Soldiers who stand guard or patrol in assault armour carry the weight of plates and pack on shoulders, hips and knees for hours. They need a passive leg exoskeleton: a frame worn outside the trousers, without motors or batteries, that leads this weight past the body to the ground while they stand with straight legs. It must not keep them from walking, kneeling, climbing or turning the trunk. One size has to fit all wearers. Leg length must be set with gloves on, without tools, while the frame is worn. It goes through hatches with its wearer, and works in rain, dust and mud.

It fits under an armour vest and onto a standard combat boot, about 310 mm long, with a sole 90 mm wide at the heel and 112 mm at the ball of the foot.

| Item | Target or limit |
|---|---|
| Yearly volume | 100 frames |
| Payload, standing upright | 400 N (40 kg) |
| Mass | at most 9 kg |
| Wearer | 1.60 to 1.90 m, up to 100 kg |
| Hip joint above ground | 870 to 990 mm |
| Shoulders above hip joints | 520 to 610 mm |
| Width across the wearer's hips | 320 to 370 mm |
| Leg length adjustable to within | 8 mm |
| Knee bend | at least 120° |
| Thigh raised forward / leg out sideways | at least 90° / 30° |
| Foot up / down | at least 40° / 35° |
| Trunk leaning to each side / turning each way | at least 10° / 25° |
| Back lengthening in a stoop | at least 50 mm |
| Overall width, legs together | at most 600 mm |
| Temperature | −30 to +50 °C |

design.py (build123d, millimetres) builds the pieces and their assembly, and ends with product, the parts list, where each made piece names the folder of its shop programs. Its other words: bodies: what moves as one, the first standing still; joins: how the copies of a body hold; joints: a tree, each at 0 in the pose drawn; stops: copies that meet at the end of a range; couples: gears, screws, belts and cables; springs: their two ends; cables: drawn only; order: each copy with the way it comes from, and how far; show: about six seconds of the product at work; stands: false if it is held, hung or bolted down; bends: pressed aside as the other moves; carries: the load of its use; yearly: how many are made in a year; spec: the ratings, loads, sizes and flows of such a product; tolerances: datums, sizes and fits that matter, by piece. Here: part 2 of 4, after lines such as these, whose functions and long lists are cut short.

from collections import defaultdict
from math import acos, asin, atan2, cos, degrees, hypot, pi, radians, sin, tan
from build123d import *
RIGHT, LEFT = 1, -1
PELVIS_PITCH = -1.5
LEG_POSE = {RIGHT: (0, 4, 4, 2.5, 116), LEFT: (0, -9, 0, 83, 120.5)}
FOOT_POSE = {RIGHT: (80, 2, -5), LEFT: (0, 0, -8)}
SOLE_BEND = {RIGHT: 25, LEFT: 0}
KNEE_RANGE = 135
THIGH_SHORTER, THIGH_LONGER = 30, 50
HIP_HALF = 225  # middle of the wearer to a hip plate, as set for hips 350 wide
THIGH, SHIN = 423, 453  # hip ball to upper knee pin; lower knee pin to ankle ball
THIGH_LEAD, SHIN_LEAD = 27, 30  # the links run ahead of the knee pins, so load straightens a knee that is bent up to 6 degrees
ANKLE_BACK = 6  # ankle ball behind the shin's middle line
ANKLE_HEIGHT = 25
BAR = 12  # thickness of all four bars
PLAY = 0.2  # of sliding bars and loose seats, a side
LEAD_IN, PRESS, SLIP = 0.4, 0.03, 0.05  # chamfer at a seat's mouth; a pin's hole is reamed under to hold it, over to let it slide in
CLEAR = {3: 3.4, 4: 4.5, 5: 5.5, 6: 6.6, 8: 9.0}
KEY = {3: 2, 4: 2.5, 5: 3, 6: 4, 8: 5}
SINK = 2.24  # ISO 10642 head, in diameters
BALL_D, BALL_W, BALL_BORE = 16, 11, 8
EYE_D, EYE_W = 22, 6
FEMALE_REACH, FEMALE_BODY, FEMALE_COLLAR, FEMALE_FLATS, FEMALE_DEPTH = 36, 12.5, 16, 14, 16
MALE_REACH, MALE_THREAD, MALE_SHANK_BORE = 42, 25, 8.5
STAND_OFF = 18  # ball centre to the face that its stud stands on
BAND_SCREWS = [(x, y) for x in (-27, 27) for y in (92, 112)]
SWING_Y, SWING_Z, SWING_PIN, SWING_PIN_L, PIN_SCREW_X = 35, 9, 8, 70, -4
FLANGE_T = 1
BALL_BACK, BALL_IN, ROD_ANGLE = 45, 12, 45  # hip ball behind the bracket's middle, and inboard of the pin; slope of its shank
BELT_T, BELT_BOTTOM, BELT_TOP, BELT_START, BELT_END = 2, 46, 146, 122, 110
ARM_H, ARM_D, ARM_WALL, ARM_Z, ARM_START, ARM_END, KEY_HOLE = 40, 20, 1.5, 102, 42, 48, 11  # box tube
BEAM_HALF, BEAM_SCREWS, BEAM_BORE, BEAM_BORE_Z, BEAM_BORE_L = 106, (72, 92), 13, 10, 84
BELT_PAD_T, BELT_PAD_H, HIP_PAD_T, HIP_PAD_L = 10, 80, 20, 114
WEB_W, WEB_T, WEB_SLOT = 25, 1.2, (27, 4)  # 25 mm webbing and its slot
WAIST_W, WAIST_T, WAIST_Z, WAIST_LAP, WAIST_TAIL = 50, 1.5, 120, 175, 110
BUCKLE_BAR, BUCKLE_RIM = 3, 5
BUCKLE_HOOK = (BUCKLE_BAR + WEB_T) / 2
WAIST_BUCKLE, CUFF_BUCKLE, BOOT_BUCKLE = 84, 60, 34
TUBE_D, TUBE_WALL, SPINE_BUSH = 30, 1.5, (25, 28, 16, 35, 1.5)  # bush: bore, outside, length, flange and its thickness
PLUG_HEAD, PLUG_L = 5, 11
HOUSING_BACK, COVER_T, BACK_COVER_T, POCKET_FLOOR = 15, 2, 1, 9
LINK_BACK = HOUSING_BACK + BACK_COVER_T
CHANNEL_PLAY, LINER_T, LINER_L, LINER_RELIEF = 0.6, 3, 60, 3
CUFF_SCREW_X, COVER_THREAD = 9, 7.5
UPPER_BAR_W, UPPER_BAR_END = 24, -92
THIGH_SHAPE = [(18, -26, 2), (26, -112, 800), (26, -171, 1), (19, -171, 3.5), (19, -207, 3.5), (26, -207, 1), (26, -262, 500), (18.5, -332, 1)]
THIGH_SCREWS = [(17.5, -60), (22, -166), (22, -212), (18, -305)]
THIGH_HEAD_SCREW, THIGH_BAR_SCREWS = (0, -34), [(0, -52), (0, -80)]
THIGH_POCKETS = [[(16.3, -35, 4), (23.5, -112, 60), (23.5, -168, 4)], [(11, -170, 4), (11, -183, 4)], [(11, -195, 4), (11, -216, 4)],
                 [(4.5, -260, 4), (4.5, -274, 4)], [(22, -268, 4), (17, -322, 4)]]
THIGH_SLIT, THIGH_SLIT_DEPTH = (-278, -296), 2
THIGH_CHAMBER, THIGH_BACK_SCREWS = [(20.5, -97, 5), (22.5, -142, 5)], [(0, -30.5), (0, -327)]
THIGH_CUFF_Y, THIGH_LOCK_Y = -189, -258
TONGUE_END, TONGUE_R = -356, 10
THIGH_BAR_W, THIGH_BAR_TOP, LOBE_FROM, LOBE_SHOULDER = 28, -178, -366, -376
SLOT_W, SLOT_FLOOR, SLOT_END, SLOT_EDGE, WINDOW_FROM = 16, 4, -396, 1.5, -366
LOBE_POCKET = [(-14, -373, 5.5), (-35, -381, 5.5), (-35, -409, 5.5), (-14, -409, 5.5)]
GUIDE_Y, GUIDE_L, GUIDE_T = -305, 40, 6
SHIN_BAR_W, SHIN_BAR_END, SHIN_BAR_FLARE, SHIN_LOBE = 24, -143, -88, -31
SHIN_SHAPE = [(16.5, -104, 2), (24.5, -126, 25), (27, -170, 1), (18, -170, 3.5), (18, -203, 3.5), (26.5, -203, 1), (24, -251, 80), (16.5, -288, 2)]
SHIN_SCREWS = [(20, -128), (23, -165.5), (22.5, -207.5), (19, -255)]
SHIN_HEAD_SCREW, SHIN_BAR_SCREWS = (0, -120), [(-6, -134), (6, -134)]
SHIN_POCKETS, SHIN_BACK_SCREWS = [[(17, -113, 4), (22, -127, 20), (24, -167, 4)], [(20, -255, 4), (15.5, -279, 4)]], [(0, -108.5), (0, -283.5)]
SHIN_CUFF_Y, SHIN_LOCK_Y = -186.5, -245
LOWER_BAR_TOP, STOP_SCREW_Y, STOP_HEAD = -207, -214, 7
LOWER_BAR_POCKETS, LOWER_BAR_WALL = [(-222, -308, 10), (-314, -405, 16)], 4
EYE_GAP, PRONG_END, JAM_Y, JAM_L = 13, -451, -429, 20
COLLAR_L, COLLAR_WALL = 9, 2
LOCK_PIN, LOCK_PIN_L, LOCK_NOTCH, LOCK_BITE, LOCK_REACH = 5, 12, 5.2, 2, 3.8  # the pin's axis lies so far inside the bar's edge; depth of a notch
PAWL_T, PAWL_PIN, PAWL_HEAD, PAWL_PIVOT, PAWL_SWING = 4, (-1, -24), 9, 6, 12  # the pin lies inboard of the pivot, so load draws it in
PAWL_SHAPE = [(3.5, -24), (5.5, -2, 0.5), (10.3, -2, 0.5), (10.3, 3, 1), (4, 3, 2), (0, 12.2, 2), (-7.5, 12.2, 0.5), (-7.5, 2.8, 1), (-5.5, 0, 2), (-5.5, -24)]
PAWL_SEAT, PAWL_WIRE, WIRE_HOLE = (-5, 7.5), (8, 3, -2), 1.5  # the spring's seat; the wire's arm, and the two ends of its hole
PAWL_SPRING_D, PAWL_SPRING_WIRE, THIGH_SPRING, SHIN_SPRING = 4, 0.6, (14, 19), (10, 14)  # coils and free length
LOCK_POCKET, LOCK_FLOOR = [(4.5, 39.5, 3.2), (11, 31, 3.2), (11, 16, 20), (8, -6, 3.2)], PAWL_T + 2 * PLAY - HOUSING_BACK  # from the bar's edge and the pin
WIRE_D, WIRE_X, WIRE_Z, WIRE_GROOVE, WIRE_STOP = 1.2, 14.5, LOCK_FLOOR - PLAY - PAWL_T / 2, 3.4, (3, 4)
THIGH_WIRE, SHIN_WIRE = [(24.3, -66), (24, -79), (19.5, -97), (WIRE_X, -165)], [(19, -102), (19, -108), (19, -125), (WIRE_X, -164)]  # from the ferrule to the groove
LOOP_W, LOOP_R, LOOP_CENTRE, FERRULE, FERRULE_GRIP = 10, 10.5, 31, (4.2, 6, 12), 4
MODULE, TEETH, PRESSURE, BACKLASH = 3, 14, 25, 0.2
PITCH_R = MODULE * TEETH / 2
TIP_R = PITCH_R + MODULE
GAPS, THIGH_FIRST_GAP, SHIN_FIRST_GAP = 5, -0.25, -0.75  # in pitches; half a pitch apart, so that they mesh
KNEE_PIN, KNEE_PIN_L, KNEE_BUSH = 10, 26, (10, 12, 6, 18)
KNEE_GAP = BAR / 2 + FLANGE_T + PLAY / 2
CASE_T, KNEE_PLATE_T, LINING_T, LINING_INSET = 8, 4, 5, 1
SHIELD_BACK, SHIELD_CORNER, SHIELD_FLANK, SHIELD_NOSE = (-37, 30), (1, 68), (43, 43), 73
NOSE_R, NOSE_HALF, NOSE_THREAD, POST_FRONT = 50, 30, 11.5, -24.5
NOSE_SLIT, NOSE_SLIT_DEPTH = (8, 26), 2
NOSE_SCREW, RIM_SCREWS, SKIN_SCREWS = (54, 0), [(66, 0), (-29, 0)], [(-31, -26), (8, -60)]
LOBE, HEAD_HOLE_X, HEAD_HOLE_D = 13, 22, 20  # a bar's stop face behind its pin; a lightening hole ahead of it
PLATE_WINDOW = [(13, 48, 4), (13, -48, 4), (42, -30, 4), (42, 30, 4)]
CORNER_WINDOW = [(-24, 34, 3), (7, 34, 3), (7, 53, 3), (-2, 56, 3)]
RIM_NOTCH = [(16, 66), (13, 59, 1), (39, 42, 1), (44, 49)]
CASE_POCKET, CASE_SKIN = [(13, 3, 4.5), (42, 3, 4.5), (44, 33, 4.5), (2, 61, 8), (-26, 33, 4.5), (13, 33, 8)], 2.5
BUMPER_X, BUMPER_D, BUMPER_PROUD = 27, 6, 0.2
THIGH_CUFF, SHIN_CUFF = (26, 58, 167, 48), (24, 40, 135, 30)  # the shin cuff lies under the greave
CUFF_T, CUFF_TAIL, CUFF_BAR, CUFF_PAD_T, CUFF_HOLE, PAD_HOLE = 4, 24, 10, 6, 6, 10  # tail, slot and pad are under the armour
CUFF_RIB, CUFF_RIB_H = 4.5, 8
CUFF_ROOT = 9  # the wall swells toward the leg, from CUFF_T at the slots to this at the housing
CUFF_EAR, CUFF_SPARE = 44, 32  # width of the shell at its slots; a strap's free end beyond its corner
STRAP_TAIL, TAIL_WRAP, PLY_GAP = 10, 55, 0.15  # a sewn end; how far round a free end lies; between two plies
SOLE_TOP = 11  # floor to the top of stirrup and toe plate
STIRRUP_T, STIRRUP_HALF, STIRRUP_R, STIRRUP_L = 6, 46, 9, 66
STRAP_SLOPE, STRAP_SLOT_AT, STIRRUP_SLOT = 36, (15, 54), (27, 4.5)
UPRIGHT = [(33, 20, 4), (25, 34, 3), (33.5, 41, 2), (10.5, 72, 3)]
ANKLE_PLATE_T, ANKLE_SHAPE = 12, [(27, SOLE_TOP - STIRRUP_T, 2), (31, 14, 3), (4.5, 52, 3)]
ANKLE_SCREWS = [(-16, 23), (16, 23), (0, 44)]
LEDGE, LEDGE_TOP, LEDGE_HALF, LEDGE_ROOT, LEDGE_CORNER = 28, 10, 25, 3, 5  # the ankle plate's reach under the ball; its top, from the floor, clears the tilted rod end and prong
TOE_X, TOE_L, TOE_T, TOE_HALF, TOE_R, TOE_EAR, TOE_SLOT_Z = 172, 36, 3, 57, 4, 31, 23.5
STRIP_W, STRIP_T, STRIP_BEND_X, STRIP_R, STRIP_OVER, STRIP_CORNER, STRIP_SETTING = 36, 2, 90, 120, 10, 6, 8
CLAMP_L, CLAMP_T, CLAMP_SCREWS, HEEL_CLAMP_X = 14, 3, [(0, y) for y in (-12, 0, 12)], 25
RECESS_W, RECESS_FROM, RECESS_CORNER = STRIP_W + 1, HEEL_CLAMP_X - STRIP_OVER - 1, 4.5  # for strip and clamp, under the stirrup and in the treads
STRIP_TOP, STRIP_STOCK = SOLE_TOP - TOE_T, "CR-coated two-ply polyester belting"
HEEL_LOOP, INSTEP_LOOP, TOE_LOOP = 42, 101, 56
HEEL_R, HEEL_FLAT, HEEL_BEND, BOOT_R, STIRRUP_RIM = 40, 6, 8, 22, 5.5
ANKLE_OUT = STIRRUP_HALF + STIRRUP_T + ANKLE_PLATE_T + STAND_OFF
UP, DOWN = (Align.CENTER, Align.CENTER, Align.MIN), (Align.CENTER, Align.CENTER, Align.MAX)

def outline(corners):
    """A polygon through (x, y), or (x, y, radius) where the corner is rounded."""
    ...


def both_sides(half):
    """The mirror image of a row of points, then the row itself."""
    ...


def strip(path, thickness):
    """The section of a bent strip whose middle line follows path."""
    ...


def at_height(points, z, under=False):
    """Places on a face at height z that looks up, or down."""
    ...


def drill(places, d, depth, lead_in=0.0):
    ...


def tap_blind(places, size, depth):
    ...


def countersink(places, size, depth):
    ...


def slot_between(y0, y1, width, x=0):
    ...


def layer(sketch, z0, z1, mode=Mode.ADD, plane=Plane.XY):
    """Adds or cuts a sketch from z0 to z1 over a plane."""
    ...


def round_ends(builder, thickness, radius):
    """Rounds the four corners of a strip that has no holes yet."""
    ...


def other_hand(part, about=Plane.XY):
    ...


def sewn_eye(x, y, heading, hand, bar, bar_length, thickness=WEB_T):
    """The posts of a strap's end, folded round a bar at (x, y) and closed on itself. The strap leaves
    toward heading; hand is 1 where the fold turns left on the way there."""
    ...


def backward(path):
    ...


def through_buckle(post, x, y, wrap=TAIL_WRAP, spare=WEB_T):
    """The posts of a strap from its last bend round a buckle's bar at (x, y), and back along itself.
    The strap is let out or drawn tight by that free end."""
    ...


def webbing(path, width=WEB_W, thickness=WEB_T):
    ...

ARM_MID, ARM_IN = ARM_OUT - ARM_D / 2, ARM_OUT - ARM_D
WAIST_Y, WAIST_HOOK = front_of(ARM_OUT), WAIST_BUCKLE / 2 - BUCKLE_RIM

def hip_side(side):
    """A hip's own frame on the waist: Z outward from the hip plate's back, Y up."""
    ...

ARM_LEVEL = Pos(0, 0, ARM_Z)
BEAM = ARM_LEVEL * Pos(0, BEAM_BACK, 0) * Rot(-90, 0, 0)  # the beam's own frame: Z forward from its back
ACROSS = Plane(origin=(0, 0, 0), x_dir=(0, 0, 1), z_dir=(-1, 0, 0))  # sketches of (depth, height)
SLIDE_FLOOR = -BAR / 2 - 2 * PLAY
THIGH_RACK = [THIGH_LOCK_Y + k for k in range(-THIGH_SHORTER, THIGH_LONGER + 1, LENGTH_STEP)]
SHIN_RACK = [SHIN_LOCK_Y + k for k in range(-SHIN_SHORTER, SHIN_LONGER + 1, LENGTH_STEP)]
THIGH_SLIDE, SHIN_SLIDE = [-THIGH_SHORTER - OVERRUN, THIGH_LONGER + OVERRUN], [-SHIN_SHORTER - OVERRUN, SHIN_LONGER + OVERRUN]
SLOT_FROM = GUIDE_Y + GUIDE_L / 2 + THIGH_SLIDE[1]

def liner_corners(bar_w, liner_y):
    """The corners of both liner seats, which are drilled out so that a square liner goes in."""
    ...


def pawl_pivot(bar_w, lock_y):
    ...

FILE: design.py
def lock_room(bar_w, lock_y, wire):
    """In a housing's back: the pawls' pocket and pivots, the slots that their pins reach through, and the ways of the wires."""
    pivot = pawl_pivot(bar_w, lock_y)
    layer(outline(both_sides([(bar_w / 2 + x, lock_y + y, r) for x, y, r in LOCK_POCKET])), -HOUSING_BACK, LOCK_FLOOR, Mode.SUBTRACT)
    with Locations(*at_height(both_sides([pivot]), LOCK_FLOOR)):
        Cylinder(PAWL_PIVOT / 2, HOUSING_BACK + LOCK_FLOOR, align=DOWN)
    shut, free = (Vector(pivot) + Vector(PAWL_PIN).rotate(Axis.Z, a) for a in (0, PAWL_SWING))
    with BuildSketch() as slots:
        SlotCenterPoint((shut + free) / 2, free, LOCK_NOTCH)
        mirror(about=Plane.YZ)
    layer(slots.sketch, LOCK_FLOOR, LOCK_REACH - BAR / 2, Mode.SUBTRACT)
    (_, top), (_, bottom), (_, groove) = wire[1:]
    for k in (1, -1):
        layer(slot_between(groove + WIRE_GROOVE, pivot[1] + PAWL_SEAT[1], WIRE_GROOVE, k * WIRE_X), -HOUSING_BACK, LOCK_FLOOR, Mode.SUBTRACT)
        gate = [(k * WIRE_X, top, 2), (k * 2 * WIRE_X, top), (k * 2 * WIRE_X, bottom), (k * WIRE_X, bottom, 2)]
        layer(outline(gate), -HOUSING_BACK, LOCK_FLOOR, Mode.SUBTRACT)


def housing_features(shape, bar_w, bar_top, lock_y, cuff_y, pockets, cover_screws, bar_screws, back_screws):
    """What both housings have: slide channel, liner seats, pockets in the back, and holes."""
    half, corners = bar_w / 2 + CHANNEL_PLAY, liner_corners(bar_w, lock_y)
    layer(outline(both_sides([(half, bar_top, 3.5), (half, shape[-1][1] - THIGH_LONGER)])), SLIDE_FLOOR, BAR / 2, Mode.SUBTRACT)
    layer(outline(corners), SLIDE_FLOOR, BAR / 2, Mode.SUBTRACT)
    drill(at_height(corners, BAR / 2), LINER_RELIEF, BAR / 2 - SLIDE_FLOOR)
    for pocket in pockets:
        layer(outline(both_sides(pocket)), -HOUSING_BACK, -POCKET_FLOOR, Mode.SUBTRACT)
    tap_blind(at_height(both_sides(cover_screws), BAR / 2), 3, COVER_THREAD)
    floor = HOUSING_BACK - BAR / 2
    drill(at_height(bar_screws, -BAR / 2), CLEAR[5], floor)
    drill(at_height(back_screws + both_sides([pawl_pivot(bar_w, lock_y)]), -BAR / 2), 3, floor)
    drill(at_height(both_sides([(CUFF_SCREW_X, cuff_y)]), -BAR / 2), 4, floor)


def rack(bar_w, rows):
    """Notches for the pawls' pins, in both edges of a sliding bar's leg side"""
    with BuildSketch() as notches:
        with Locations(*both_sides([(bar_w / 2, y) for y in rows])):
            SlotCenterToCenter(2 * LOCK_BITE, LOCK_NOTCH)
    layer(notches.sketch, -BAR / 2, LOCK_REACH - BAR / 2, Mode.SUBTRACT)


def bar_seat(width, end):
    """Takes a fixed bar, whose end bears on the seat's wall."""
    layer(outline(both_sides([(width / 2 + PLAY / 2, 0), (width / 2 + PLAY / 2, end, 3.5)])), -BAR / 2, BAR / 2, Mode.SUBTRACT)


def cover(shape, screws, big_screws):
    with BuildPart() as plate:
        extrude(outline(both_sides(shape)), amount=COVER_T, dir=(0, 0, 1))
        drill(at_height(both_sides(screws), COVER_T), CLEAR[3], COVER_T)
        drill(at_height(big_screws, COVER_T), CLEAR[5], COVER_T)
    return plate.part


def back_cover(shape, screws, bar_w, lock_y, cuff_y):
    """Shuts pawls and wires in, and gives the wearer's leg a smooth face"""
    with BuildPart() as plate:
        extrude(outline(both_sides(shape)), amount=BACK_COVER_T, dir=(0, 0, 1))
        drill(at_height(screws + both_sides([pawl_pivot(bar_w, lock_y)]), BACK_COVER_T), CLEAR[3], BACK_COVER_T)
        drill(at_height(both_sides([(CUFF_SCREW_X, cuff_y)]), BACK_COVER_T), CLEAR[4], BACK_COVER_T)
    return plate.part


def make_thigh_back_cover():
    return back_cover(THIGH_SHAPE, THIGH_BACK_SCREWS, THIGH_BAR_W, THIGH_LOCK_Y, THIGH_CUFF_Y)


def make_shin_back_cover():
    return back_cover(SHIN_SHAPE, SHIN_BACK_SCREWS, SHIN_BAR_W, SHIN_LOCK_Y, SHIN_CUFF_Y)


PAWL_WIRE_HOLE = Pos(*PAWL_WIRE[:2]) * Rot(-90, 0, 0)


def make_pawl():
    """About its pivot; turned over, it serves the bar's other edge. A bar is free only while both of its loops are pulled"""
    with BuildPart() as pawl:
        with BuildSketch():
            add(outline(PAWL_SHAPE))
            with Locations(PAWL_PIN):
                Circle(PAWL_HEAD / 2)
            with Locations(PAWL_SEAT):
                Rectangle(PAWL_SPRING_D, PAWL_SPRING_D + 2 * PLAY, align=(Align.MAX, Align.CENTER), mode=Mode.SUBTRACT)
        extrude(amount=PAWL_T / 2, both=True)
        drill(at_height([(0, 0)], PAWL_T / 2), PAWL_PIVOT + PLAY, PAWL_T)
        drill(at_height([PAWL_PIN], PAWL_T / 2), LOCK_PIN + SLIP, PAWL_T)  # retaining compound holds and seals the pin; back cover and slot shut it in
        drill([PAWL_WIRE_HOLE], WIRE_HOLE, PAWL_WIRE[1] - PAWL_WIRE[2])
    return pawl.part


def pawl_gap(bar_w):
    """Between the spring seats of a lock's two pawls."""
    return 2 * (pawl_pivot(bar_w, 0)[0] + PAWL_SEAT[0])


def make_thigh_pawl_spring():
    """Parts the pawls' tails, which closes their pins on the bar"""
    return washer(PAWL_SPRING_D - 2 * PAWL_SPRING_WIRE, PAWL_SPRING_D, pawl_gap(THIGH_BAR_W))


def make_shin_pawl_spring():
    return washer(PAWL_SPRING_D - 2 * PAWL_SPRING_WIRE, PAWL_SPRING_D, pawl_gap(SHIN_BAR_W))


LOOP_PLY, LOOP_END = (WEB_T + PLY_GAP) / 2, FERRULE[1] - FERRULE_GRIP
LOOP_SIDE = [(-LOOP_PLY - 4, FERRULE[1] + 1, -4), (-LOOP_PLY, LOOP_END, 0)]
LOOP_PATH = [*both_sides(LOOP_SIDE)[:2], (0, LOOP_CENTRE, LOOP_R), *LOOP_SIDE]


def make_pull_loop():
    """Takes a gloved finger; both ends are crimped to a pawl's wire."""
    return webbing(LOOP_PATH, LOOP_W)


def make_upper_thigh_bar():
    with BuildPart() as bar:
        with BuildSketch():
            add(outline(both_sides([(UPPER_BAR_W / 2, 0), (UPPER_BAR_W / 2, UPPER_BAR_END, 4)])))
            Circle(UPPER_BAR_W / 2)
        extrude(amount=BAR / 2, both=True)
        drill([Pos(0, 0, BAR / 2)], 10, BAR)
        drill(at_height([THIGH_HEAD_SCREW, *THIGH_BAR_SCREWS], BAR / 2), 5, BAR)
    return bar.part


def make_thigh_housing():
    mouth, end, half = THIGH_SHAPE[-1][0] - 1, THIGH_SHAPE[-1][1], THIGH_BAR_W / 2
    tongue = outline(both_sides([(mouth, THIGH_LOCK_Y), (mouth, end), (half, end, 3.3), (half, TONGUE_END, TONGUE_R)]))
    with BuildPart() as housing:
        layer(outline(both_sides(THIGH_SHAPE)), -HOUSING_BACK, BAR / 2)
        layer(tongue, -HOUSING_BACK, SLIDE_FLOOR)
        drill([Pos(-THIGH_LEAD, -THIGH - THIGH_SLIDE[0])], 2 * NOSE_R, HOUSING_BACK)  # clears the knee at the shortest setting
        bar_seat(UPPER_BAR_W, UPPER_BAR_END)
        layer(outline(both_sides(THIGH_CHAMBER)), -POCKET_FLOOR, BAR / 2, Mode.SUBTRACT)
        lock_room(THIGH_BAR_W, THIGH_LOCK_Y, THIGH_WIRE)
        slits = outline(both_sides([(THIGH_BAR_W, y) for y in THIGH_SLIT]))  # the lock's room drains and dries through them
        layer(slits, -HOUSING_BACK, THIGH_SLIT_DEPTH - HOUSING_BACK, Mode.SUBTRACT)
        housing_features(THIGH_SHAPE, THIGH_BAR_W, THIGH_BAR_TOP - THIGH_SLIDE[0], THIGH_LOCK_Y, THIGH_CUFF_Y,
                         THIGH_POCKETS, THIGH_SCREWS, THIGH_BAR_SCREWS, THIGH_BACK_SCREWS)
    return housing.part


def make_thigh_cover():
    return cover(THIGH_SHAPE, THIGH_SCREWS, [THIGH_HEAD_SCREW, (0, GUIDE_Y)])


def make_guide_block():
    """Stands in the thigh bar's slot, and stops the bar at full length"""
    with BuildPart() as block:
        extrude(slot_between(-GUIDE_L / 2, GUIDE_L / 2, SLOT_W - 2 * CHANNEL_PLAY), amount=-GUIDE_T)
        drill([Pos()], 5, GUIDE_T)
    return block.part


def make_slide_liner():
    """Acetal strip between a sliding bar's edge and its housing, notched for a pawl's pin"""
    with BuildPart() as liner:
        Box(BAR, LINER_L, LINER_T)
        with Locations((BAR / 2, 0)):
            Box(2 * (LOCK_REACH + PLAY), LOCK_PIN + 2, LINER_T, mode=Mode.SUBTRACT)
    return liner.part


def make_shin_housing():
    with BuildPart() as housing:
        layer(outline(both_sides(SHIN_SHAPE)), -HOUSING_BACK, BAR / 2)
        bar_seat(SHIN_BAR_W, SHIN_BAR_END)
        lock_room(SHIN_BAR_W, SHIN_LOCK_Y, SHIN_WIRE)
        housing_features(SHIN_SHAPE, SHIN_BAR_W, LOWER_BAR_TOP - SHIN_SLIDE[0], SHIN_LOCK_Y, SHIN_CUFF_Y,
                         SHIN_POCKETS, SHIN_SCREWS, SHIN_BAR_SCREWS, SHIN_BACK_SCREWS)
        # The stop screw's head ends the bar's travel at both ends of this slot
        stop_slot = slot_between(STOP_SCREW_Y - SHIN_SLIDE[0] + STOP_HEAD / 2, STOP_SCREW_Y - SHIN_SLIDE[1] - STOP_HEAD / 2, STOP_HEAD + 1)
        layer(stop_slot, -HOUSING_BACK, SLIDE_FLOOR, Mode.SUBTRACT)
    return housing.part


def make_shin_cover():
    return cover(SHIN_SHAPE, SHIN_SCREWS, [SHIN_HEAD_SCREW])


def make_shin_collar():
    """Closes the housing's mouth round the upper shin bar against dirt."""
    with BuildPart() as collar:
        with BuildSketch(Plane.XZ):
            RectangleRounded(SHIN_BAR_W + 2 * (COLLAR_WALL + PLAY), BAR + 2 * (COLLAR_WALL + PLAY), COLLAR_WALL)
            Rectangle(SHIN_BAR_W + 2 * PLAY, BAR + 2 * PLAY, mode=Mode.SUBTRACT)
        extrude(amount=-COLLAR_L)
    return collar.part


LOWER_BAR_END = EYE_GAP - SHIN
ROD_HOLE = Pos(-ANKLE_BACK, LOWER_BAR_END, 0) * Rot(90, 0, 0)
JAM_HOLE = Pos(SHIN_BAR_W / 2, JAM_Y, 0) * Rot(0, 90, 0)
JAM_DEPTH, ANKLE_THREAD = SHIN_BAR_W / 2 + ANKLE_BACK, MALE_REACH - EYE_GAP + 1
SHANK_ROOM = ANKLE_THREAD - MALE_THREAD  # for the rod end's plain shank


def make_right_lower_shin_bar():
    """The ankle rod end screws into its end, behind a prong that guards the eye."""
    half, prong = SHIN_BAR_W / 2, EYE_GAP - ANKLE_BACK
    with BuildPart() as bar:
        extrude(outline([
            (-half, LOWER_BAR_TOP, 3.5), (-half, LOWER_BAR_END, 1), (prong, LOWER_BAR_END, 4), (prong, PRONG_END, 1.5),
            (half, PRONG_END, 1.5), (half, LOWER_BAR_TOP, 3.5),
        ]), amount=BAR / 2, both=True)
        for pocket in LOWER_BAR_POCKETS:
            layer(slot_between(*pocket), -BAR / 2, BAR / 2 - LOWER_BAR_WALL, Mode.SUBTRACT)
        rack(SHIN_BAR_W, SHIN_RACK)
        drill(at_height([(0, STOP_SCREW_Y)], BAR / 2), 4, BAR)
        tap_blind([ROD_HOLE], 8, ANKLE_THREAD)
        drill([ROD_HOLE], MALE_SHANK_BORE, SHANK_ROOM)
        drill([JAM_HOLE], 5, JAM_DEPTH)
    return bar.part


def make_left_lower_shin_bar():
    return other_hand(make_right_lower_shin_bar())


# ======================================================================== knee
def tooth_gaps(first):
    """Gaps of an involute gear about the origin, from the angle first behind -Y onward"""
    base, alpha = PITCH_R * cos(radians(PRESSURE)), radians(PRESSURE)

    def flank(r, hand):
        a = acos(base / r)
        half = (pi * MODULE + BACKLASH) / (4 * PITCH_R) + tan(a) - a - tan(alpha) + alpha
        return Vector(hand * r * sin(half), -r * cos(half))

    root, top = base + 0.1, TIP_R + 0.8
    with BuildSketch() as gap:
        with BuildLine():
            for hand in (1, -1):
                ThreePointArc(flank(root, hand), flank(PITCH_R + 0.5, hand), flank(top, hand))
            ThreePointArc(flank(root, 1), flank(root, 0) + Vector(0, flank(root, 1).X), flank(root, -1))
            Line(flank(top, 1), flank(top, -1))
        make_face()
    with BuildSketch() as gaps:
        for k in range(GAPS):
            add(gap.sketch, rotation=-(first + k) * 360 / TEETH)
    return gaps.sketch


def gear_head(front, first):
    """A bar's toothed end about its pin. The flat horns of the two bars meet when the knee is straight;
    at full bend both lobes lie on the case's post, so that neither stop loads a tooth."""
    last = Vector(0, -2 * TIP_R).rotate(Axis.Z, -(first + GAPS - 1) * 360 / TEETH)
    with BuildSketch() as head:
        Circle(TIP_R)
        add(outline([(0, 0), (0, -2 * TIP_R), (-2 * TIP_R, -2 * TIP_R), (last.X, last.Y)]), mode=Mode.INTERSECT)
        add(outline([(0, 0), (0, -PITCH_R), (front - 5, -PITCH_R, 1), (front, -PITCH_R / 2, 4), (front, 0)]))
        add(outline([(0, -2.5), (0, PITCH_R), (-LOBE, PITCH_R), (-LOBE, 12, 6), (2 - PITCH_R, 6, 1.5), (2 - PITCH_R, -2.5)]))
    return head.sketch


BUMPER_AT = (BUMPER_X, BUMPER_D / 2 - BUMPER_PROUD - PITCH_R)


def make_right_slotted_thigh_bar():
    """Slides in the thigh housing. Its lobe fills the knee's opening, and meets the case's post at full bend."""
    half, lobe = THIGH_BAR_W / 2, -THIGH_LEAD - LOBE
    pin = Pos(-THIGH_LEAD, -THIGH)
    with BuildPart() as bar:
        with BuildSketch():
            add(outline([
                (half, THIGH_BAR_TOP, 3.5), (-half, THIGH_BAR_TOP, 3.5), (-half, LOBE_FROM, 5), (lobe, LOBE_SHOULDER, 10),
                (lobe, -THIGH), (half, -THIGH),
            ]))
            with Locations(pin):
                add(gear_head(THIGH_LEAD + half, THIGH_FIRST_GAP))
                add(tooth_gaps(THIGH_FIRST_GAP), mode=Mode.SUBTRACT)
                with Locations(BUMPER_AT):
                    Circle(BUMPER_D / 2, mode=Mode.SUBTRACT)
            add(slot_between(WINDOW_FROM, SLOT_END, SLOT_W), mode=Mode.SUBTRACT)
            add(slot_between(THIGH_BAR_TOP - 6, SLOT_FROM + 6, SLOT_W), mode=Mode.SUBTRACT)  # lightening
        extrude(amount=BAR / 2, both=True)
        layer(slot_between(SLOT_FROM, SLOT_END, SLOT_W), SLOT_FLOOR - BAR / 2, BAR / 2, Mode.SUBTRACT)
        slot = bar.faces().sort_by(Axis.Z)[-1].inner_wires().sort_by(SortBy.LENGTH)[-1]
        fillet(slot.edges(), SLOT_EDGE)
        layer(outline(LOBE_POCKET), -BAR / 2, BAR / 2 - SLOT_FLOOR, Mode.SUBTRACT)
        rack(THIGH_BAR_W, THIGH_RACK)
        head_holes(pin)
    return bar.part


def head_holes(pin):
    """The seat of the two bushes, and the lightening hole ahead of it."""
    drill([pin * Pos(HEAD_HOLE_X, 0, BAR / 2)], HEAD_HOLE_D, BAR)
    for face in at_height([(0, 0)], BAR / 2) + at_height([(0, 0)], -BAR / 2, True):
        drill([pin * face], KNEE_BUSH[1], BAR / 2, LEAD_IN)


def make_left_slotted_thigh_bar():
    return other_hand(make_right_slotted_thigh_bar())


def make_upper_shin_bar():
    half, pin = SHIN_BAR_W / 2, Pos(-SHIN_LEAD, 0)
    lobe = -SHIN_LEAD - LOBE
    with BuildPart() as bar:
        with BuildSketch():
            add(outline([
                (half, 0), (lobe, 0), (lobe, SHIN_LOBE, 2), (-half - 5, SHIN_LOBE, 10), (-half, SHIN_BAR_FLARE, 60),
                (-half, SHIN_BAR_END, 4), (half, SHIN_BAR_END, 4),
            ]))
            with Locations(pin * Rot(180, 0, 0)):
                add(gear_head(SHIN_LEAD + half, SHIN_FIRST_GAP))
                add(tooth_gaps(SHIN_FIRST_GAP), mode=Mode.SUBTRACT)
        extrude(amount=BAR / 2, both=True)
        drill(at_height([SHIN_HEAD_SCREW, *SHIN_BAR_SCREWS], BAR / 2), 5, BAR)
        head_holes(pin)
    return bar.part


KNEE_PINS = [(0, PITCH_R), (0, -PITCH_R)]


def shield():
    def across(p):
        return (p[0], -p[1])

    with BuildSketch() as shape:
        with BuildLine():
            Polyline(SHIELD_CORNER, SHIELD_BACK, across(SHIELD_BACK), across(SHIELD_CORNER))
            ThreePointArc(SHIELD_CORNER, SHIELD_FLANK, (SHIELD_NOSE, 0))
            ThreePointArc(across(SHIELD_CORNER), across(SHIELD_FLANK), (SHIELD_NOSE, 0))
        make_face()
        fillet(shape.vertices(), 3)
    return shape.sketch


def make_knee_case():
    """Inner plate, with the closed nose and the post that carry the outer plate."""
    bend = radians(KNEE_RANGE / 2)

    def post_side(x):
        return (x, PITCH_R - (LOBE + x * cos(bend)) / sin(bend))

    post = [post_side(SHIELD_BACK[0]), (*post_side(POST_FRONT), 1)]
    with BuildPart() as case:
        layer(shield(), -KNEE_GAP - CASE_T, -KNEE_GAP)
        with BuildSketch(Plane.XY.offset(-KNEE_GAP)):
            add(outline([(TIP_R, -NOSE_HALF), (SHIELD_NOSE, -NOSE_HALF), (SHIELD_NOSE, NOSE_HALF), (TIP_R, NOSE_HALF)]))
            with Locations(*KNEE_PINS):
                Circle(NOSE_R, mode=Mode.SUBTRACT)
            add(outline(post + [(x, -y, *r) for x, y, *r in reversed(post)]))
            add(shield(), mode=Mode.INTERSECT)
        extrude(amount=2 * KNEE_GAP)
        for k in (1, -1):
            layer(outline([(x, k * y, r) for x, y, r in CASE_POCKET]), CASE_SKIN - KNEE_GAP - CASE_T, -KNEE_GAP, Mode.SUBTRACT)
            layer(outline(both_sides([(SHIELD_NOSE, k * y) for y in NOSE_SLIT])), KNEE_GAP - NOSE_SLIT_DEPTH, KNEE_GAP, Mode.SUBTRACT,
                  Plane.XY.shift_origin((SHIELD_NOSE, 0)))  # water and grit leave by these slits
        drill(at_height(KNEE_PINS, -KNEE_GAP), KNEE_PIN - PRESS, CASE_T, LEAD_IN)
        tap_blind(at_height([NOSE_SCREW], KNEE_GAP), 5, NOSE_THREAD)
        tap_blind(at_height(RIM_SCREWS, KNEE_GAP), 3, COVER_THREAD)
    return case.part


def make_knee_plate():
    """Holds the outer ends of both pins; it is turned over for the left knee."""
    top = KNEE_PLATE_T / 2
    with BuildPart() as plate:
        with BuildSketch():
            add(shield())
            add(outline(PLATE_WINDOW), mode=Mode.SUBTRACT)
            with Locations(Pos(), Rot(180, 0, 0)):
                add(outline(CORNER_WINDOW), mode=Mode.SUBTRACT)
                add(outline(RIM_NOTCH), mode=Mode.SUBTRACT)
        extrude(amount=top, both=True)
        for points, d in ((KNEE_PINS, KNEE_PIN + SLIP), ([NOSE_SCREW], CLEAR[5]), (RIM_SCREWS, CLEAR[3]), (SKIN_SCREWS, 3)):
            drill(at_height(points, top), d, KNEE_PLATE_T)
    return plate.part


def make_knee_lining():
    """Cushions the side of the wearer's knee, and covers the pin seats."""
    with BuildPart() as lining:
        with BuildSketch():
            offset(shield(), -LINING_INSET)
        extrude(amount=LINING_T)
    return lining.part


def make_knee_cover():
    with BuildPart() as plate:
        extrude(shield(), amount=COVER_T / 2, both=True)
        drill(at_height([NOSE_SCREW], COVER_T / 2), CLEAR[5], COVER_T)
        drill(at_height(RIM_SCREWS + SKIN_SCREWS, COVER_T / 2), CLEAR[3], COVER_T)
    return plate.part


# ======================================================================== cuffs: sections of (forward, outward)
HOOK = (CUFF_T + WEB_T) / 2
CUFF_BACK = -LINK_BACK - CUFF_ROOT
CUFF_MID = CUFF_BACK + CUFF_T / 2


def cuff_pad_path(cuff):
    flat, radius = cuff[:2]
    middle = radius - (CUFF_T + CUFF_PAD_T) / 2
    return both_sides([(flat, CUFF_MID - radius, -middle), (flat + middle, CUFF_MID - radius - CUFF_PAD_T - 1, 0)])


def cuff_strap_path(cuff):
    """From the cuff's slot, where it is folded back and sewn, round the leg and through the buckle."""
    flat, radius, depth, corner = cuff
    x, y, hook = flat + radius, CUFF_MID - radius - CUFF_TAIL + CUFF_BAR, CUFF_BUCKLE / 2 - BUCKLE_RIM
    return sewn_eye(x, y, -90, -1, CUFF_T, CUFF_BAR) + through_buckle((x + HOOK - corner, corner - depth, -corner), hook, -depth - BUCKLE_HOOK, 90, CUFF_SPARE)


def notch(shape):
    """Half width and length of a housing's notch."""
    return shape[3][0], shape[3][1] - shape[4][1]

def cuff_shell(cuff, shape):
    """The cuffs work the knee, with 45 N each under full load, so each arm tapers as its bending moment does.
    Two ribs sit in the housing's notches and keep the cuff from turning. The ends widen round the strap slots."""
    flat, radius = cuff[:2]
    waist, length = notch(shape)
    half, ear = length / 2 - 0.5, CUFF_MID - radius
    width = outline(both_sides([(half, 0), (half, ear + 14, 10), (CUFF_EAR / 2, ear - 3, 6), (CUFF_EAR / 2, ear - CUFF_TAIL, 5)]))
    with BuildPart() as shell:
        with BuildSketch(Plane.XZ):
            for back, r, mode in ((-LINK_BACK, radius + CUFF_T / 2, Mode.ADD), (CUFF_BACK, radius - CUFF_T / 2, Mode.SUBTRACT)):
                add(outline(both_sides([(flat + r, back, r), (flat + r, ear - CUFF_TAIL)])), mode=mode)
        extrude(amount=CUFF_EAR, both=True)
        layer(width, -2 * radius, 2 * radius, Mode.INTERSECT, Plane.YZ)
        for k in (1, -1):
            near, far, low, high = k * (waist + 2 * PLAY), k * (waist + CUFF_RIB), CUFF_MID, CUFF_RIB_H - HOUSING_BACK
            layer(outline([(near, low), (far, low), (far, high, 2), (near, high, 1)]), 3 - length / 2, length / 2 - 3, plane=Plane.XZ)
            on_arm = Pos(k * flat, length / 4, CUFF_MID - radius) * Rot(0, k * degrees(16 / radius), 0) * Pos(0, 0, radius + CUFF_ROOT)
            drill([on_arm], CUFF_HOLE, 2 * CUFF_ROOT)
        with BuildSketch(Plane.YZ):
            with Locations((0, CUFF_MID - radius - CUFF_TAIL + CUFF_BAR + WEB_SLOT[1] / 2)):
                RectangleRounded(*WEB_SLOT, 1)
        extrude(amount=flat + radius + CUFF_T, both=True, mode=Mode.SUBTRACT)
        countersink(at_height(both_sides([(CUFF_SCREW_X, 0)]), CUFF_BACK, True), 4, CUFF_ROOT)
    return shell.part


def make_thigh_cuff():
    return cuff_shell(THIGH_CUFF, THIGH_SHAPE)


def make_shin_cuff():
    return cuff_shell(SHIN_CUFF, SHIN_SHAPE)


def cuff_pad(cuff, shape):
    """The cuff's screws come out through its two holes"""
    with BuildPart() as pad:
        extrude(strip(cuff_pad_path(cuff), CUFF_PAD_T), amount=notch(shape)[1] / 2 - 0.5, both=True)
        drill([Pos(k * CUFF_SCREW_X, CUFF_BACK, 0) * Rot(-90, 0, 0) for k in (1, -1)], PAD_HOLE, CUFF_PAD_T)
    return pad.part


def make_thigh_cuff_pad():
    return cuff_pad(THIGH_CUFF, THIGH_SHAPE)


def make_shin_cuff_pad():
    return cuff_pad(SHIN_CUFF, SHIN_SHAPE)


def make_thigh_strap():
    return webbing(cuff_strap_path(THIGH_CUFF))


def make_shin_strap():
    return webbing(cuff_strap_path(SHIN_CUFF))


# ======================================================================== foot
def channel_path(half, thickness, radius, top):
    return both_sides([(half - radius, SOLE_TOP + radius, radius + thickness / 2), (half + thickness / 2, top, 0)])


def boot_strap_path(half, thickness, rim, loop):
    """From an upright's slot over the boot to the buckle."""
    x, hook, bar = half + thickness / 2, (thickness + WEB_T) / 2, BOOT_BUCKLE / 2 - BUCKLE_RIM
    return [
        *sewn_eye(x, 0, 90, 1, thickness, rim), (x + hook - BOOT_R, rim + STRAP_TAIL + 4, BOOT_R),
        *through_buckle((x / 2, loop - BOOT_R, BOOT_R), bar, loop + BUCKLE_HOOK),
    ]


def sole_strip_path(bend):
    z = STRIP_TOP - STRIP_T / 2
    end = (toe_frame(bend) * Pos(STRIP_SETTING + STRIP_OVER, 0, z)).position
    return [(HEEL_CLAMP_X - STRIP_OVER, z, 0), *[(STRIP_BEND_X, z + STRIP_R, STRIP_R)] * bool(bend), (end.X, end.Z, 0)]


def toe_frame(bend):
    """Where the toe plate lies when the sole is bent so far."""
    centre = STRIP_TOP - STRIP_T / 2 + STRIP_R
    return Pos(STRIP_BEND_X, 0, centre) * Rot(0, -bend, 0) * Pos(TOE_X - STRIP_BEND_X - STRIP_R * radians(bend), 0, -centre)


STIRRUP_PATH = channel_path(STIRRUP_HALF, STIRRUP_T, STIRRUP_R, UPRIGHT[-1][1])
TOE_PATH = channel_path(TOE_HALF, TOE_T, TOE_R, TOE_EAR)
INSTEP_PATH = boot_strap_path(STIRRUP_HALF, STIRRUP_T, STIRRUP_RIM, INSTEP_LOOP)
TOE_STRAP_PATH = boot_strap_path(TOE_HALF, TOE_T, TOE_EAR - TOE_SLOT_Z - WEB_SLOT[1] / 2, TOE_LOOP)
HEEL_PATH = both_sides([
    (HEEL_FLAT, HEEL_LOOP - HEEL_R, -HEEL_R), (STIRRUP_HALF + STIRRUP_T + WEB_T / 2 - HEEL_BEND, STIRRUP_RIM + STRAP_TAIL + 1, -HEEL_BEND),
    *backward(INSTEP_PATH[:3]),
])
OUTER_UPRIGHT = Pos(0, -STIRRUP_HALF - STIRRUP_T, 0) * Rot(90, 0, 0)
HEEL_SCREWS = [(HEEL_CLAMP_X + x, y) for x, y in CLAMP_SCREWS]


def heel_recesses():
    with BuildSketch() as recesses:
        with Locations(*both_sides([(RECESS_FROM + STIRRUP_L / 2, 0)])):
            RectangleRounded(STIRRUP_L, RECESS_W, RECESS_CORNER)
    return recesses.sketch


def stirrup_blank():
    """The stirrup as it is cut and bent."""
    with BuildPart() as stirrup:
        layer(strip(STIRRUP_PATH, STIRRUP_T), -STIRRUP_L / 2 - 1, STIRRUP_L / 2 + 1, plane=Plane.YZ)
        with BuildSketch(Plane.XZ):
            add(outline(both_sides([(STIRRUP_L / 2, 0), *UPRIGHT])))
            for k in (1, -1):
                with Locations(Pos(k * STRAP_SLOT_AT[0], STRAP_SLOT_AT[1]) * Rot(0, 0, k * (90 + STRAP_SLOPE))):
                    RectangleRounded(*STIRRUP_SLOT, 1, mode=Mode.SUBTRACT)
        extrude(amount=ANKLE_OUT, both=True, mode=Mode.INTERSECT)
    return stirrup.part


def make_heel_stirrup():
    """Turned end for end, it serves the other foot: the sole strip lies in whichever recess is in front, and the other's holes drain the heel."""
    with BuildPart() as stirrup:
        add(stirrup_blank())
        drill([OUTER_UPRIGHT * p for p in at_height(ANKLE_SCREWS, 0)], 5, STIRRUP_T)
        layer(heel_recesses(), 0, STRIP_TOP, Mode.SUBTRACT)
        countersink(at_height(both_sides(HEEL_SCREWS), SOLE_TOP), 3, TOE_T)
    return stirrup.part


def make_ankle_plate():
    """Stands on the heel tread. Its ledge reaches out below the ball, so that the leg's load doesn't roll the stirrup outward."""
    low, edge, root = SOLE_TOP - STIRRUP_T, ANKLE_PLATE_T + LEDGE, LEDGE_TOP + LEDGE_ROOT
    with BuildPart() as plate:
        extrude(outline(both_sides(ANKLE_SHAPE)), amount=ANKLE_PLATE_T, dir=(0, 0, 1))
        ledge = outline([(0, low), (edge, low), (edge, LEDGE_TOP), (ANKLE_PLATE_T + LEDGE_ROOT, LEDGE_TOP), (ANKLE_PLATE_T, root), (0, root)])
        layer(ledge, -LEDGE_HALF, LEDGE_HALF, plane=ACROSS)
        fillet(plate.edges().filter_by(Axis.Y).group_by(Axis.Z)[-1], LEDGE_CORNER)
        drill([Pos(0, ANKLE_HEIGHT, ANKLE_PLATE_T)], 10, ANKLE_PLATE_T)
        countersink(at_height(ANKLE_SCREWS, ANKLE_PLATE_T), 5, ANKLE_PLATE_T)
    return plate.part


def make_toe_plate():
    with BuildPart() as plate:
        layer(strip(TOE_PATH, TOE_T), -TOE_L / 2, TOE_L / 2, plane=Plane.YZ)
        fillet(plate.edges().filter_by(Axis.Y).group_by(Axis.Z)[-1], 4)
        with BuildSketch(Plane.XZ):
            with Locations((0, TOE_SLOT_Z)):
                RectangleRounded(*WEB_SLOT, 1)
        extrude(amount=TOE_HALF + TOE_T, both=True, mode=Mode.SUBTRACT)
        countersink(at_height(CLAMP_SCREWS, SOLE_TOP), 3, TOE_T)
    return plate.part


def make_heel_tread():
    with BuildPart() as pad:
        with BuildSketch():
            add(outline(both_sides([(LEDGE_HALF, STAND_OFF - ANKLE_OUT - LEDGE, LEDGE_CORNER), (LEDGE_HALF, STAND_OFF - ANKLE_OUT),
                                    (STIRRUP_L / 2, STAND_OFF - ANKLE_OUT, 3), (STIRRUP_L / 2, STIRRUP_HALF - STIRRUP_R / 2, 3)])))
            add(heel_recesses(), mode=Mode.SUBTRACT)
        extrude(amount=SOLE_TOP - STIRRUP_T)
    return pad.part


def make_toe_tread():
    """One on each side of the sole strip."""
    with BuildPart() as pad:
        layer(outline(both_sides([(TOE_L / 2, RECESS_W / 2, 3), (TOE_L / 2, TOE_HALF - 1, 3)])), 0, STRIP_TOP)
    return pad.part


def make_sole_clamp():
    """Draws the strip's whole width up against stirrup or toe plate. It stays 3 off the ground, and its screws are flush under the boot"""
    with BuildPart() as bar:
        with BuildSketch():
            RectangleRounded(CLAMP_L, STRIP_W, 3)
        extrude(amount=-CLAMP_T)
        drill(at_height(CLAMP_SCREWS, 0), 3, CLAMP_T)
    return bar.part


def sole_strip(bend):
    """Belting with two polyester plies, from heel to toe plate: it bends with the boot, and gives way to a rung.
    Three rows of holes suit it to the boot's length"""
    with BuildPart() as leaf:
        layer(strip(sole_strip_path(bend), STRIP_T), -STRIP_W / 2, STRIP_W / 2, plane=Plane.XZ)
        round_ends(leaf, STRIP_T, STRIP_CORNER)
        rows = [(x + k * STRIP_SETTING, y) for x, y in CLAMP_SCREWS for k in (-1, 0, 1)]
        drill(at_height(HEEL_SCREWS, STRIP_TOP) + [toe_frame(bend) * p for p in at_height(rows, STRIP_TOP)], CLEAR[3], STRIP_T)
    return leaf.part


def make_right_sole_strip():
    return sole_strip(SOLE_BEND[RIGHT])


def make_left_sole_strip():
    return sole_strip(SOLE_BEND[LEFT])


def make_heel_strap():
    return webbing(HEEL_PATH)


def make_instep_strap():
    return webbing(INSTEP_PATH)


def make_toe_strap():
    return webbing(TOE_STRAP_PATH)


# ======================================================================== bought parts
def screw(head, d, length, top, key):
    """A screw from the half section of its head, with a hexagon socket in the face at top."""
    tip = 0.1 * d
    with BuildPart() as part:
        revolve(Plane.XZ * outline([(0, -length), (d / 2 - tip, -length), (d / 2, tip - length), *head, (0, top)]), Axis.Z)
        with BuildSketch(Plane.XY.offset(top)):
            RegularPolygon(key / 2, 6, major_radius=False)
        extrude(amount=-0.4 * d, mode=Mode.SUBTRACT)
    return part.part


def button_screw(d, length):
    return screw([(d / 2, 0), (0.95 * d, 0), (0.95 * d, 0.28 * d, 0.2 * d), (0.42 * d, 0.55 * d)], d, length, 0.55 * d, KEY[d])


def sunk_screw(d, length):
    return screw([(d / 2, (1 - SINK) * d / 2), (SINK * d / 2, 0)], d, length, 0, KEY[d])


def cap_screw(d, length):
    head = (1.5 * d + 1) / 2
    return screw([(d / 2, 0), (head, 0), (head, d, 0.1 * d)], d, length, d, 0.75 * d)


def set_screw(d, length):
    return screw([(d / 2, 0)], d, length, 0, d / 2)


def pan_screw(d, length):
    head, high = 5.6, 2.4
    with BuildPart() as part:
        Cylinder(head / 2, high, align=UP)
        fillet(part.edges().sort_by(Axis.Z)[-1], 1.2)
        Cylinder(d / 2, length, align=DOWN)
        with Locations(Pos(0, 0, high), Pos(0, 0, high) * Rot(0, 0, 90)):
            Box(d, 0.7, 1.4, align=DOWN, mode=Mode.SUBTRACT)
    return part.part


def nut(d, flats, high, ring=0.0):
    with BuildPart() as part:
        with BuildSketch():
            RegularPolygon(flats / 2, 6, major_radius=False)
        extrude(amount=high)
        if ring:
            with Locations((0, 0, high)):
                Cone(0.47 * flats, 0.4 * flats, ring, align=UP)
        drill([Pos(0, 0, high + ring)], d, high + ring)
    return part.part


def dowel(d, length):
    with BuildPart() as pin:
        Cylinder(d / 2, length, align=UP)
        chamfer(pin.edges().filter_by(GeomType.CIRCLE), d / 10)
    return pin.part


def washer(bore, outside, thickness):
    with BuildPart() as ring:
        Cylinder(outside / 2, thickness, align=UP)
        drill([Pos(0, 0, thickness)], bore, thickness)
    return ring.part


def arm_plug():
    with BuildPart() as plug:
        Box(ARM_D, ARM_H, PLUG_HEAD, align=UP)
        fillet(plug.faces().sort_by(Axis.Z)[-1].edges(), PLUG_HEAD / 2)
        with BuildSketch():
            RectangleRounded(ARM_D - 2 * ARM_WALL, ARM_H - 2 * ARM_WALL, ARM_WALL)
            Rectangle(ARM_D - 4 * ARM_WALL, ARM_H - 4 * ARM_WALL, mode=Mode.SUBTRACT)
        extrude(amount=-PLUG_L)
    return plug.part


def tube_plug():
    with BuildPart() as plug:
        Cylinder(TUBE_D / 2, PLUG_HEAD, align=UP)
        fillet(plug.edges().sort_by(Axis.Z)[-1], PLUG_HEAD / 2)
        Cylinder(TUBE_D / 2 - TUBE_WALL, PLUG_L, align=DOWN)
        drill([Pos()], TUBE_D - 4 * TUBE_WALL, PLUG_L)
    return plug.part


def flanged_bush(bore, outside, length, flange, thick=FLANGE_T, play=SLIP):
    """The flange stands on z = 0, and is the joint's thrust washer."""
    with BuildPart() as bush:
        Cylinder(flange / 2, thick, align=UP)
        Cylinder(outside / 2, length - thick, align=DOWN)
        drill([Pos(0, 0, thick)], bore + play, length)
    return bush.part


def rod_end(female):
    """The eye about the ball's centre, its shank along +Y."""
    along, neck, collar = Rot(-90, 0, 0), EYE_D / 2 - 2, FEMALE_REACH - 5
    with BuildPart() as end:
        Cylinder(EYE_D / 2, EYE_W)
        chamfer(end.edges().filter_by(GeomType.CIRCLE), 0.5)
        if female:
            revolve(outline([(0, neck), (4, neck), (FEMALE_BODY / 2, neck + 5), (FEMALE_BODY / 2, collar), (0, collar)]), Axis.Y)
            with BuildSketch(Plane.XZ.offset(-FEMALE_REACH)):
                Circle(FEMALE_COLLAR / 2)
                Rectangle(FEMALE_COLLAR, FEMALE_FLATS, mode=Mode.INTERSECT)
            extrude(amount=FEMALE_REACH - collar)
            drill([Pos(0, FEMALE_REACH, 0) * along], 8, FEMALE_DEPTH)
        else:
            with Locations(Pos(0, neck, 0) * along):
                Cylinder(4, MALE_REACH - neck, align=UP)
        Sphere(BALL_D / 2 + 0.03, mode=Mode.SUBTRACT)
    return end.part


def rod_end_ball():
    with BuildPart() as ball:
        Sphere(BALL_D / 2)
        Cylinder(BALL_D, BALL_W, mode=Mode.INTERSECT)
        drill(at_height([(0, 0)], BALL_W / 2) + at_height([(0, 0)], -BALL_W / 2, True), BALL_BORE, BALL_W / 2, 0.3)
    return ball.part


def ferrule():
    """Crimped flat on a loop's ends; the wire leaves it at the origin, toward -Y."""
    thick, length, width = FERRULE
    with BuildPart() as part:
        with BuildSketch(Plane.XZ):
            RectangleRounded(thick, width, 1.5)
        extrude(amount=-length)
        with Locations((0, LOOP_END, 0)):
            Box(2 * LOOP_PLY + WEB_T, FERRULE_GRIP, LOOP_W, align=(Align.CENTER, Align.MIN, Align.CENTER), mode=Mode.SUBTRACT)
        drill([Rot(90, 0, 0)], WIRE_D, LOOP_END)
    return part.part


def rubber_cord(d, length):
    with BuildPart() as cord:
        Cylinder(d / 2, length)
    return cord.part


def buckle(length, web, thick):
    """The straps run along X, and their width lies along Z."""
    width, slot_x = web + 8, length / 2 - BUCKLE_RIM - WEB_SLOT[1] / 2
    body = 2 * slot_x - WEB_SLOT[1] - 4
    with BuildPart() as part:
        with BuildSketch(Plane.XZ):
            RectangleRounded(length, width, 4)
            with Locations((slot_x, 0), (-slot_x, 0)):
                Rectangle(WEB_SLOT[1], web + 2, mode=Mode.SUBTRACT)
        extrude(amount=BUCKLE_BAR / 2, both=True)
        with BuildSketch():
            RectangleRounded(body, thick, 2)
        extrude(amount=width / 2, both=True)
        if body > web:  # the two release tabs, in their finger recesses
            with BuildSketch(Plane.XZ):
                with Locations((0, width / 2 + 4), (0, -width / 2 - 4)):
                    Circle(11)
            extrude(amount=thick, both=True, mode=Mode.SUBTRACT)
            Box(16, thick / 2, width - 3)
    return part.part


# ======================================================================== the frames of the links, as worn
UPRIGHT_FRAME = Rot(90, 0, 0)  # a link's frame: X forward, Y up, Z to the wearer's right


def link_frames(pelvis, side):
    swing, lean, twist, flexion, knee = LEG_POSE[side]
    pitch, roll, heading = FOOT_POSE[side]
    f = {"hip": pelvis * UPRIGHT_FRAME * Pos(0, 0, side * HIP_HALF)}
    f["block"] = f["hip"] * Pos(0, SWING_Y, side * SWING_Z) * Rot(-side * swing, 0, 0)
    f["eye"] = f["block"] * Pos(-BALL_BACK, -SWING_Y, -side * BALL_IN)
    f["ball"] = f["eye"] * Rot(-side * lean, -side * twist, flexion)
    f["thigh"] = f["ball"] * Pos(0, 0, -side * (STAND_OFF + BAR / 2))
    f["thigh bar"] = f["thigh"] * Pos(0, 0, -side * PLAY)
    f["knee"] = f["thigh bar"] * Pos(-THIGH_LEAD, -THIGH, 0) * Rot(0, 0, -knee / 2) * Pos(0, -PITCH_R, 0)
    f["shin"] = f["knee"] * Pos(0, -PITCH_R, 0) * Rot(0, 0, -knee / 2) * Pos(SHIN_LEAD, 0, 0)
    f["shin bar"] = f["shin"] * Pos(0, 0, -side * PLAY)
    f["ankle"] = f["shin bar"] * Pos(-ANKLE_BACK, -SHIN, 0)
    f["foot"] = Pos(f["ankle"].position) * Rot(0, 0, heading) * Rot(0, pitch, 0) * Rot(roll, 0, 0) * Pos(0, side * ANKLE_OUT, -ANKLE_HEIGHT)
    f["toe"] = f["foot"] * toe_frame(SOLE_BEND[side])
    return f


PELVIS = Rot(0, PELVIS_PITCH, 0)
PELVIS = Pos(0, 0, -link_frames(PELVIS, LEFT)["foot"].position.Z) * PELVIS
WAIST = PELVIS * Rot(0, 0, -90)
FRAMES = {side: link_frames(PELVIS, side) for side in (RIGHT, LEFT)}
HAND = {RIGHT: "right", LEFT: "left"}

AT, BODIES = defaultdict(list), defaultdict(list)
JOINS, JOINTS, STOPS, COUPLES, BENDS, SPRINGS, CABLES, ORDER = [], [], [], [], [], [], [], []


def put(piece, body, *places):
    """Places copies of a piece on a body, and gives their names."""
    names = [f"{piece}-{len(AT[piece]) + k + 1}" for k in range(len(places))]
    AT[piece] += places
    BODIES[body] += names
    return names


def point(frame, x=0, y=0, z=0):
    return [round(v, 3) for v in (frame * Pos(x, y, z)).position]


def way(frame, x=0, y=0, z=0):
    return [round(v, 6) for v in (frame * Pos(x, y, z)).position - frame.position]


def step(names, frame, x=0, y=0, z=0):
    """An assembly step: the copies come straight in from this far off, in a frame's directions."""
    travel = hypot(x, y, z)
    return {"put": names, "from": way(frame, x / travel, y / travel, z / travel), "travel": travel}


def steps_in(names, frame, *moves):
    return {"put": names, "path": [way(frame, *move) for move in moves]}


def laced(names):
    return {"put": names, "in_place": "threaded"}


def join(how, names, *others):
    JOINS.extend([a, b, how] for a in names for group in others for b in group)


# ======================================================================== waist and back
def lay_waist():
    """Gives the belt's two halves, by side."""
    beam, body, belts = WAIST * BEAM, "pelvis", {}
    ORDER.append({"put": put("Pelvic beam", body, beam)})
    for side in (RIGHT, LEFT):
        hip, level = WAIST * hip_side(side), facing_out(WAIST * ARM_LEVEL, side)
        arm, plug = put("Pelvic arm", body, level), put("Arm plug", body, level * Pos(ARM_MID, ARM_END, 0) * Rot(-90, 0, 0))
        belts[side] = put(f"{HAND[side].title()} belt", body, WAIST)
        ORDER.extend([step(arm, hip, z=BEAM_HALF), step(plug, WAIST, y=20)])
        ORDER.append(step(put("Band screw, thread lock", body, *[beam * p for p in at_height([(side * x, 0) for x in BEAM_SCREWS], -ARM_WALL, True)]), beam, z=-20))
        ORDER.extend([step(belts[side], hip, z=130), step(put("Belt spacer", body, hip), hip, z=30), step(put("Hip plate", body, hip), hip, z=30)])
        ORDER.append(step(put("Band screw, thread lock", body, *[hip * p for p in at_height(BAND_SCREWS, -BELT_T - ARM_WALL, True)]), hip, z=-40))
        pad = put("Belt pad", body, level)
        hip_pad = put("Hip pad", body, hip * Pos(ARM_END - HIP_PAD_L / 2, ARM_Z, ARM_IN - BELT_PAD_T - HIP_HALF))
        ORDER.extend([step(pad, WAIST, z=-110), step(hip_pad, hip, z=-30)])
        join("press", plug, arm)
        join("glue", belts[side] + pad, arm)
        join("glue", hip_pad, pad)

    front = WAIST * Pos(0, WAIST_Y + BUCKLE_BAR / 2, WAIST_Z)
    clasp = put("Waist buckle", body, front)
    ORDER.append(step(clasp, WAIST, y=30))
    for side in (RIGHT, LEFT):
        strap = put("Waist strap", body, facing_out(front, side))
        join("sew", strap, belts[side])
        join("tie", strap, clasp)
        ORDER.append(laced(strap))  # it is sewn to the belt beforehand
    return belts
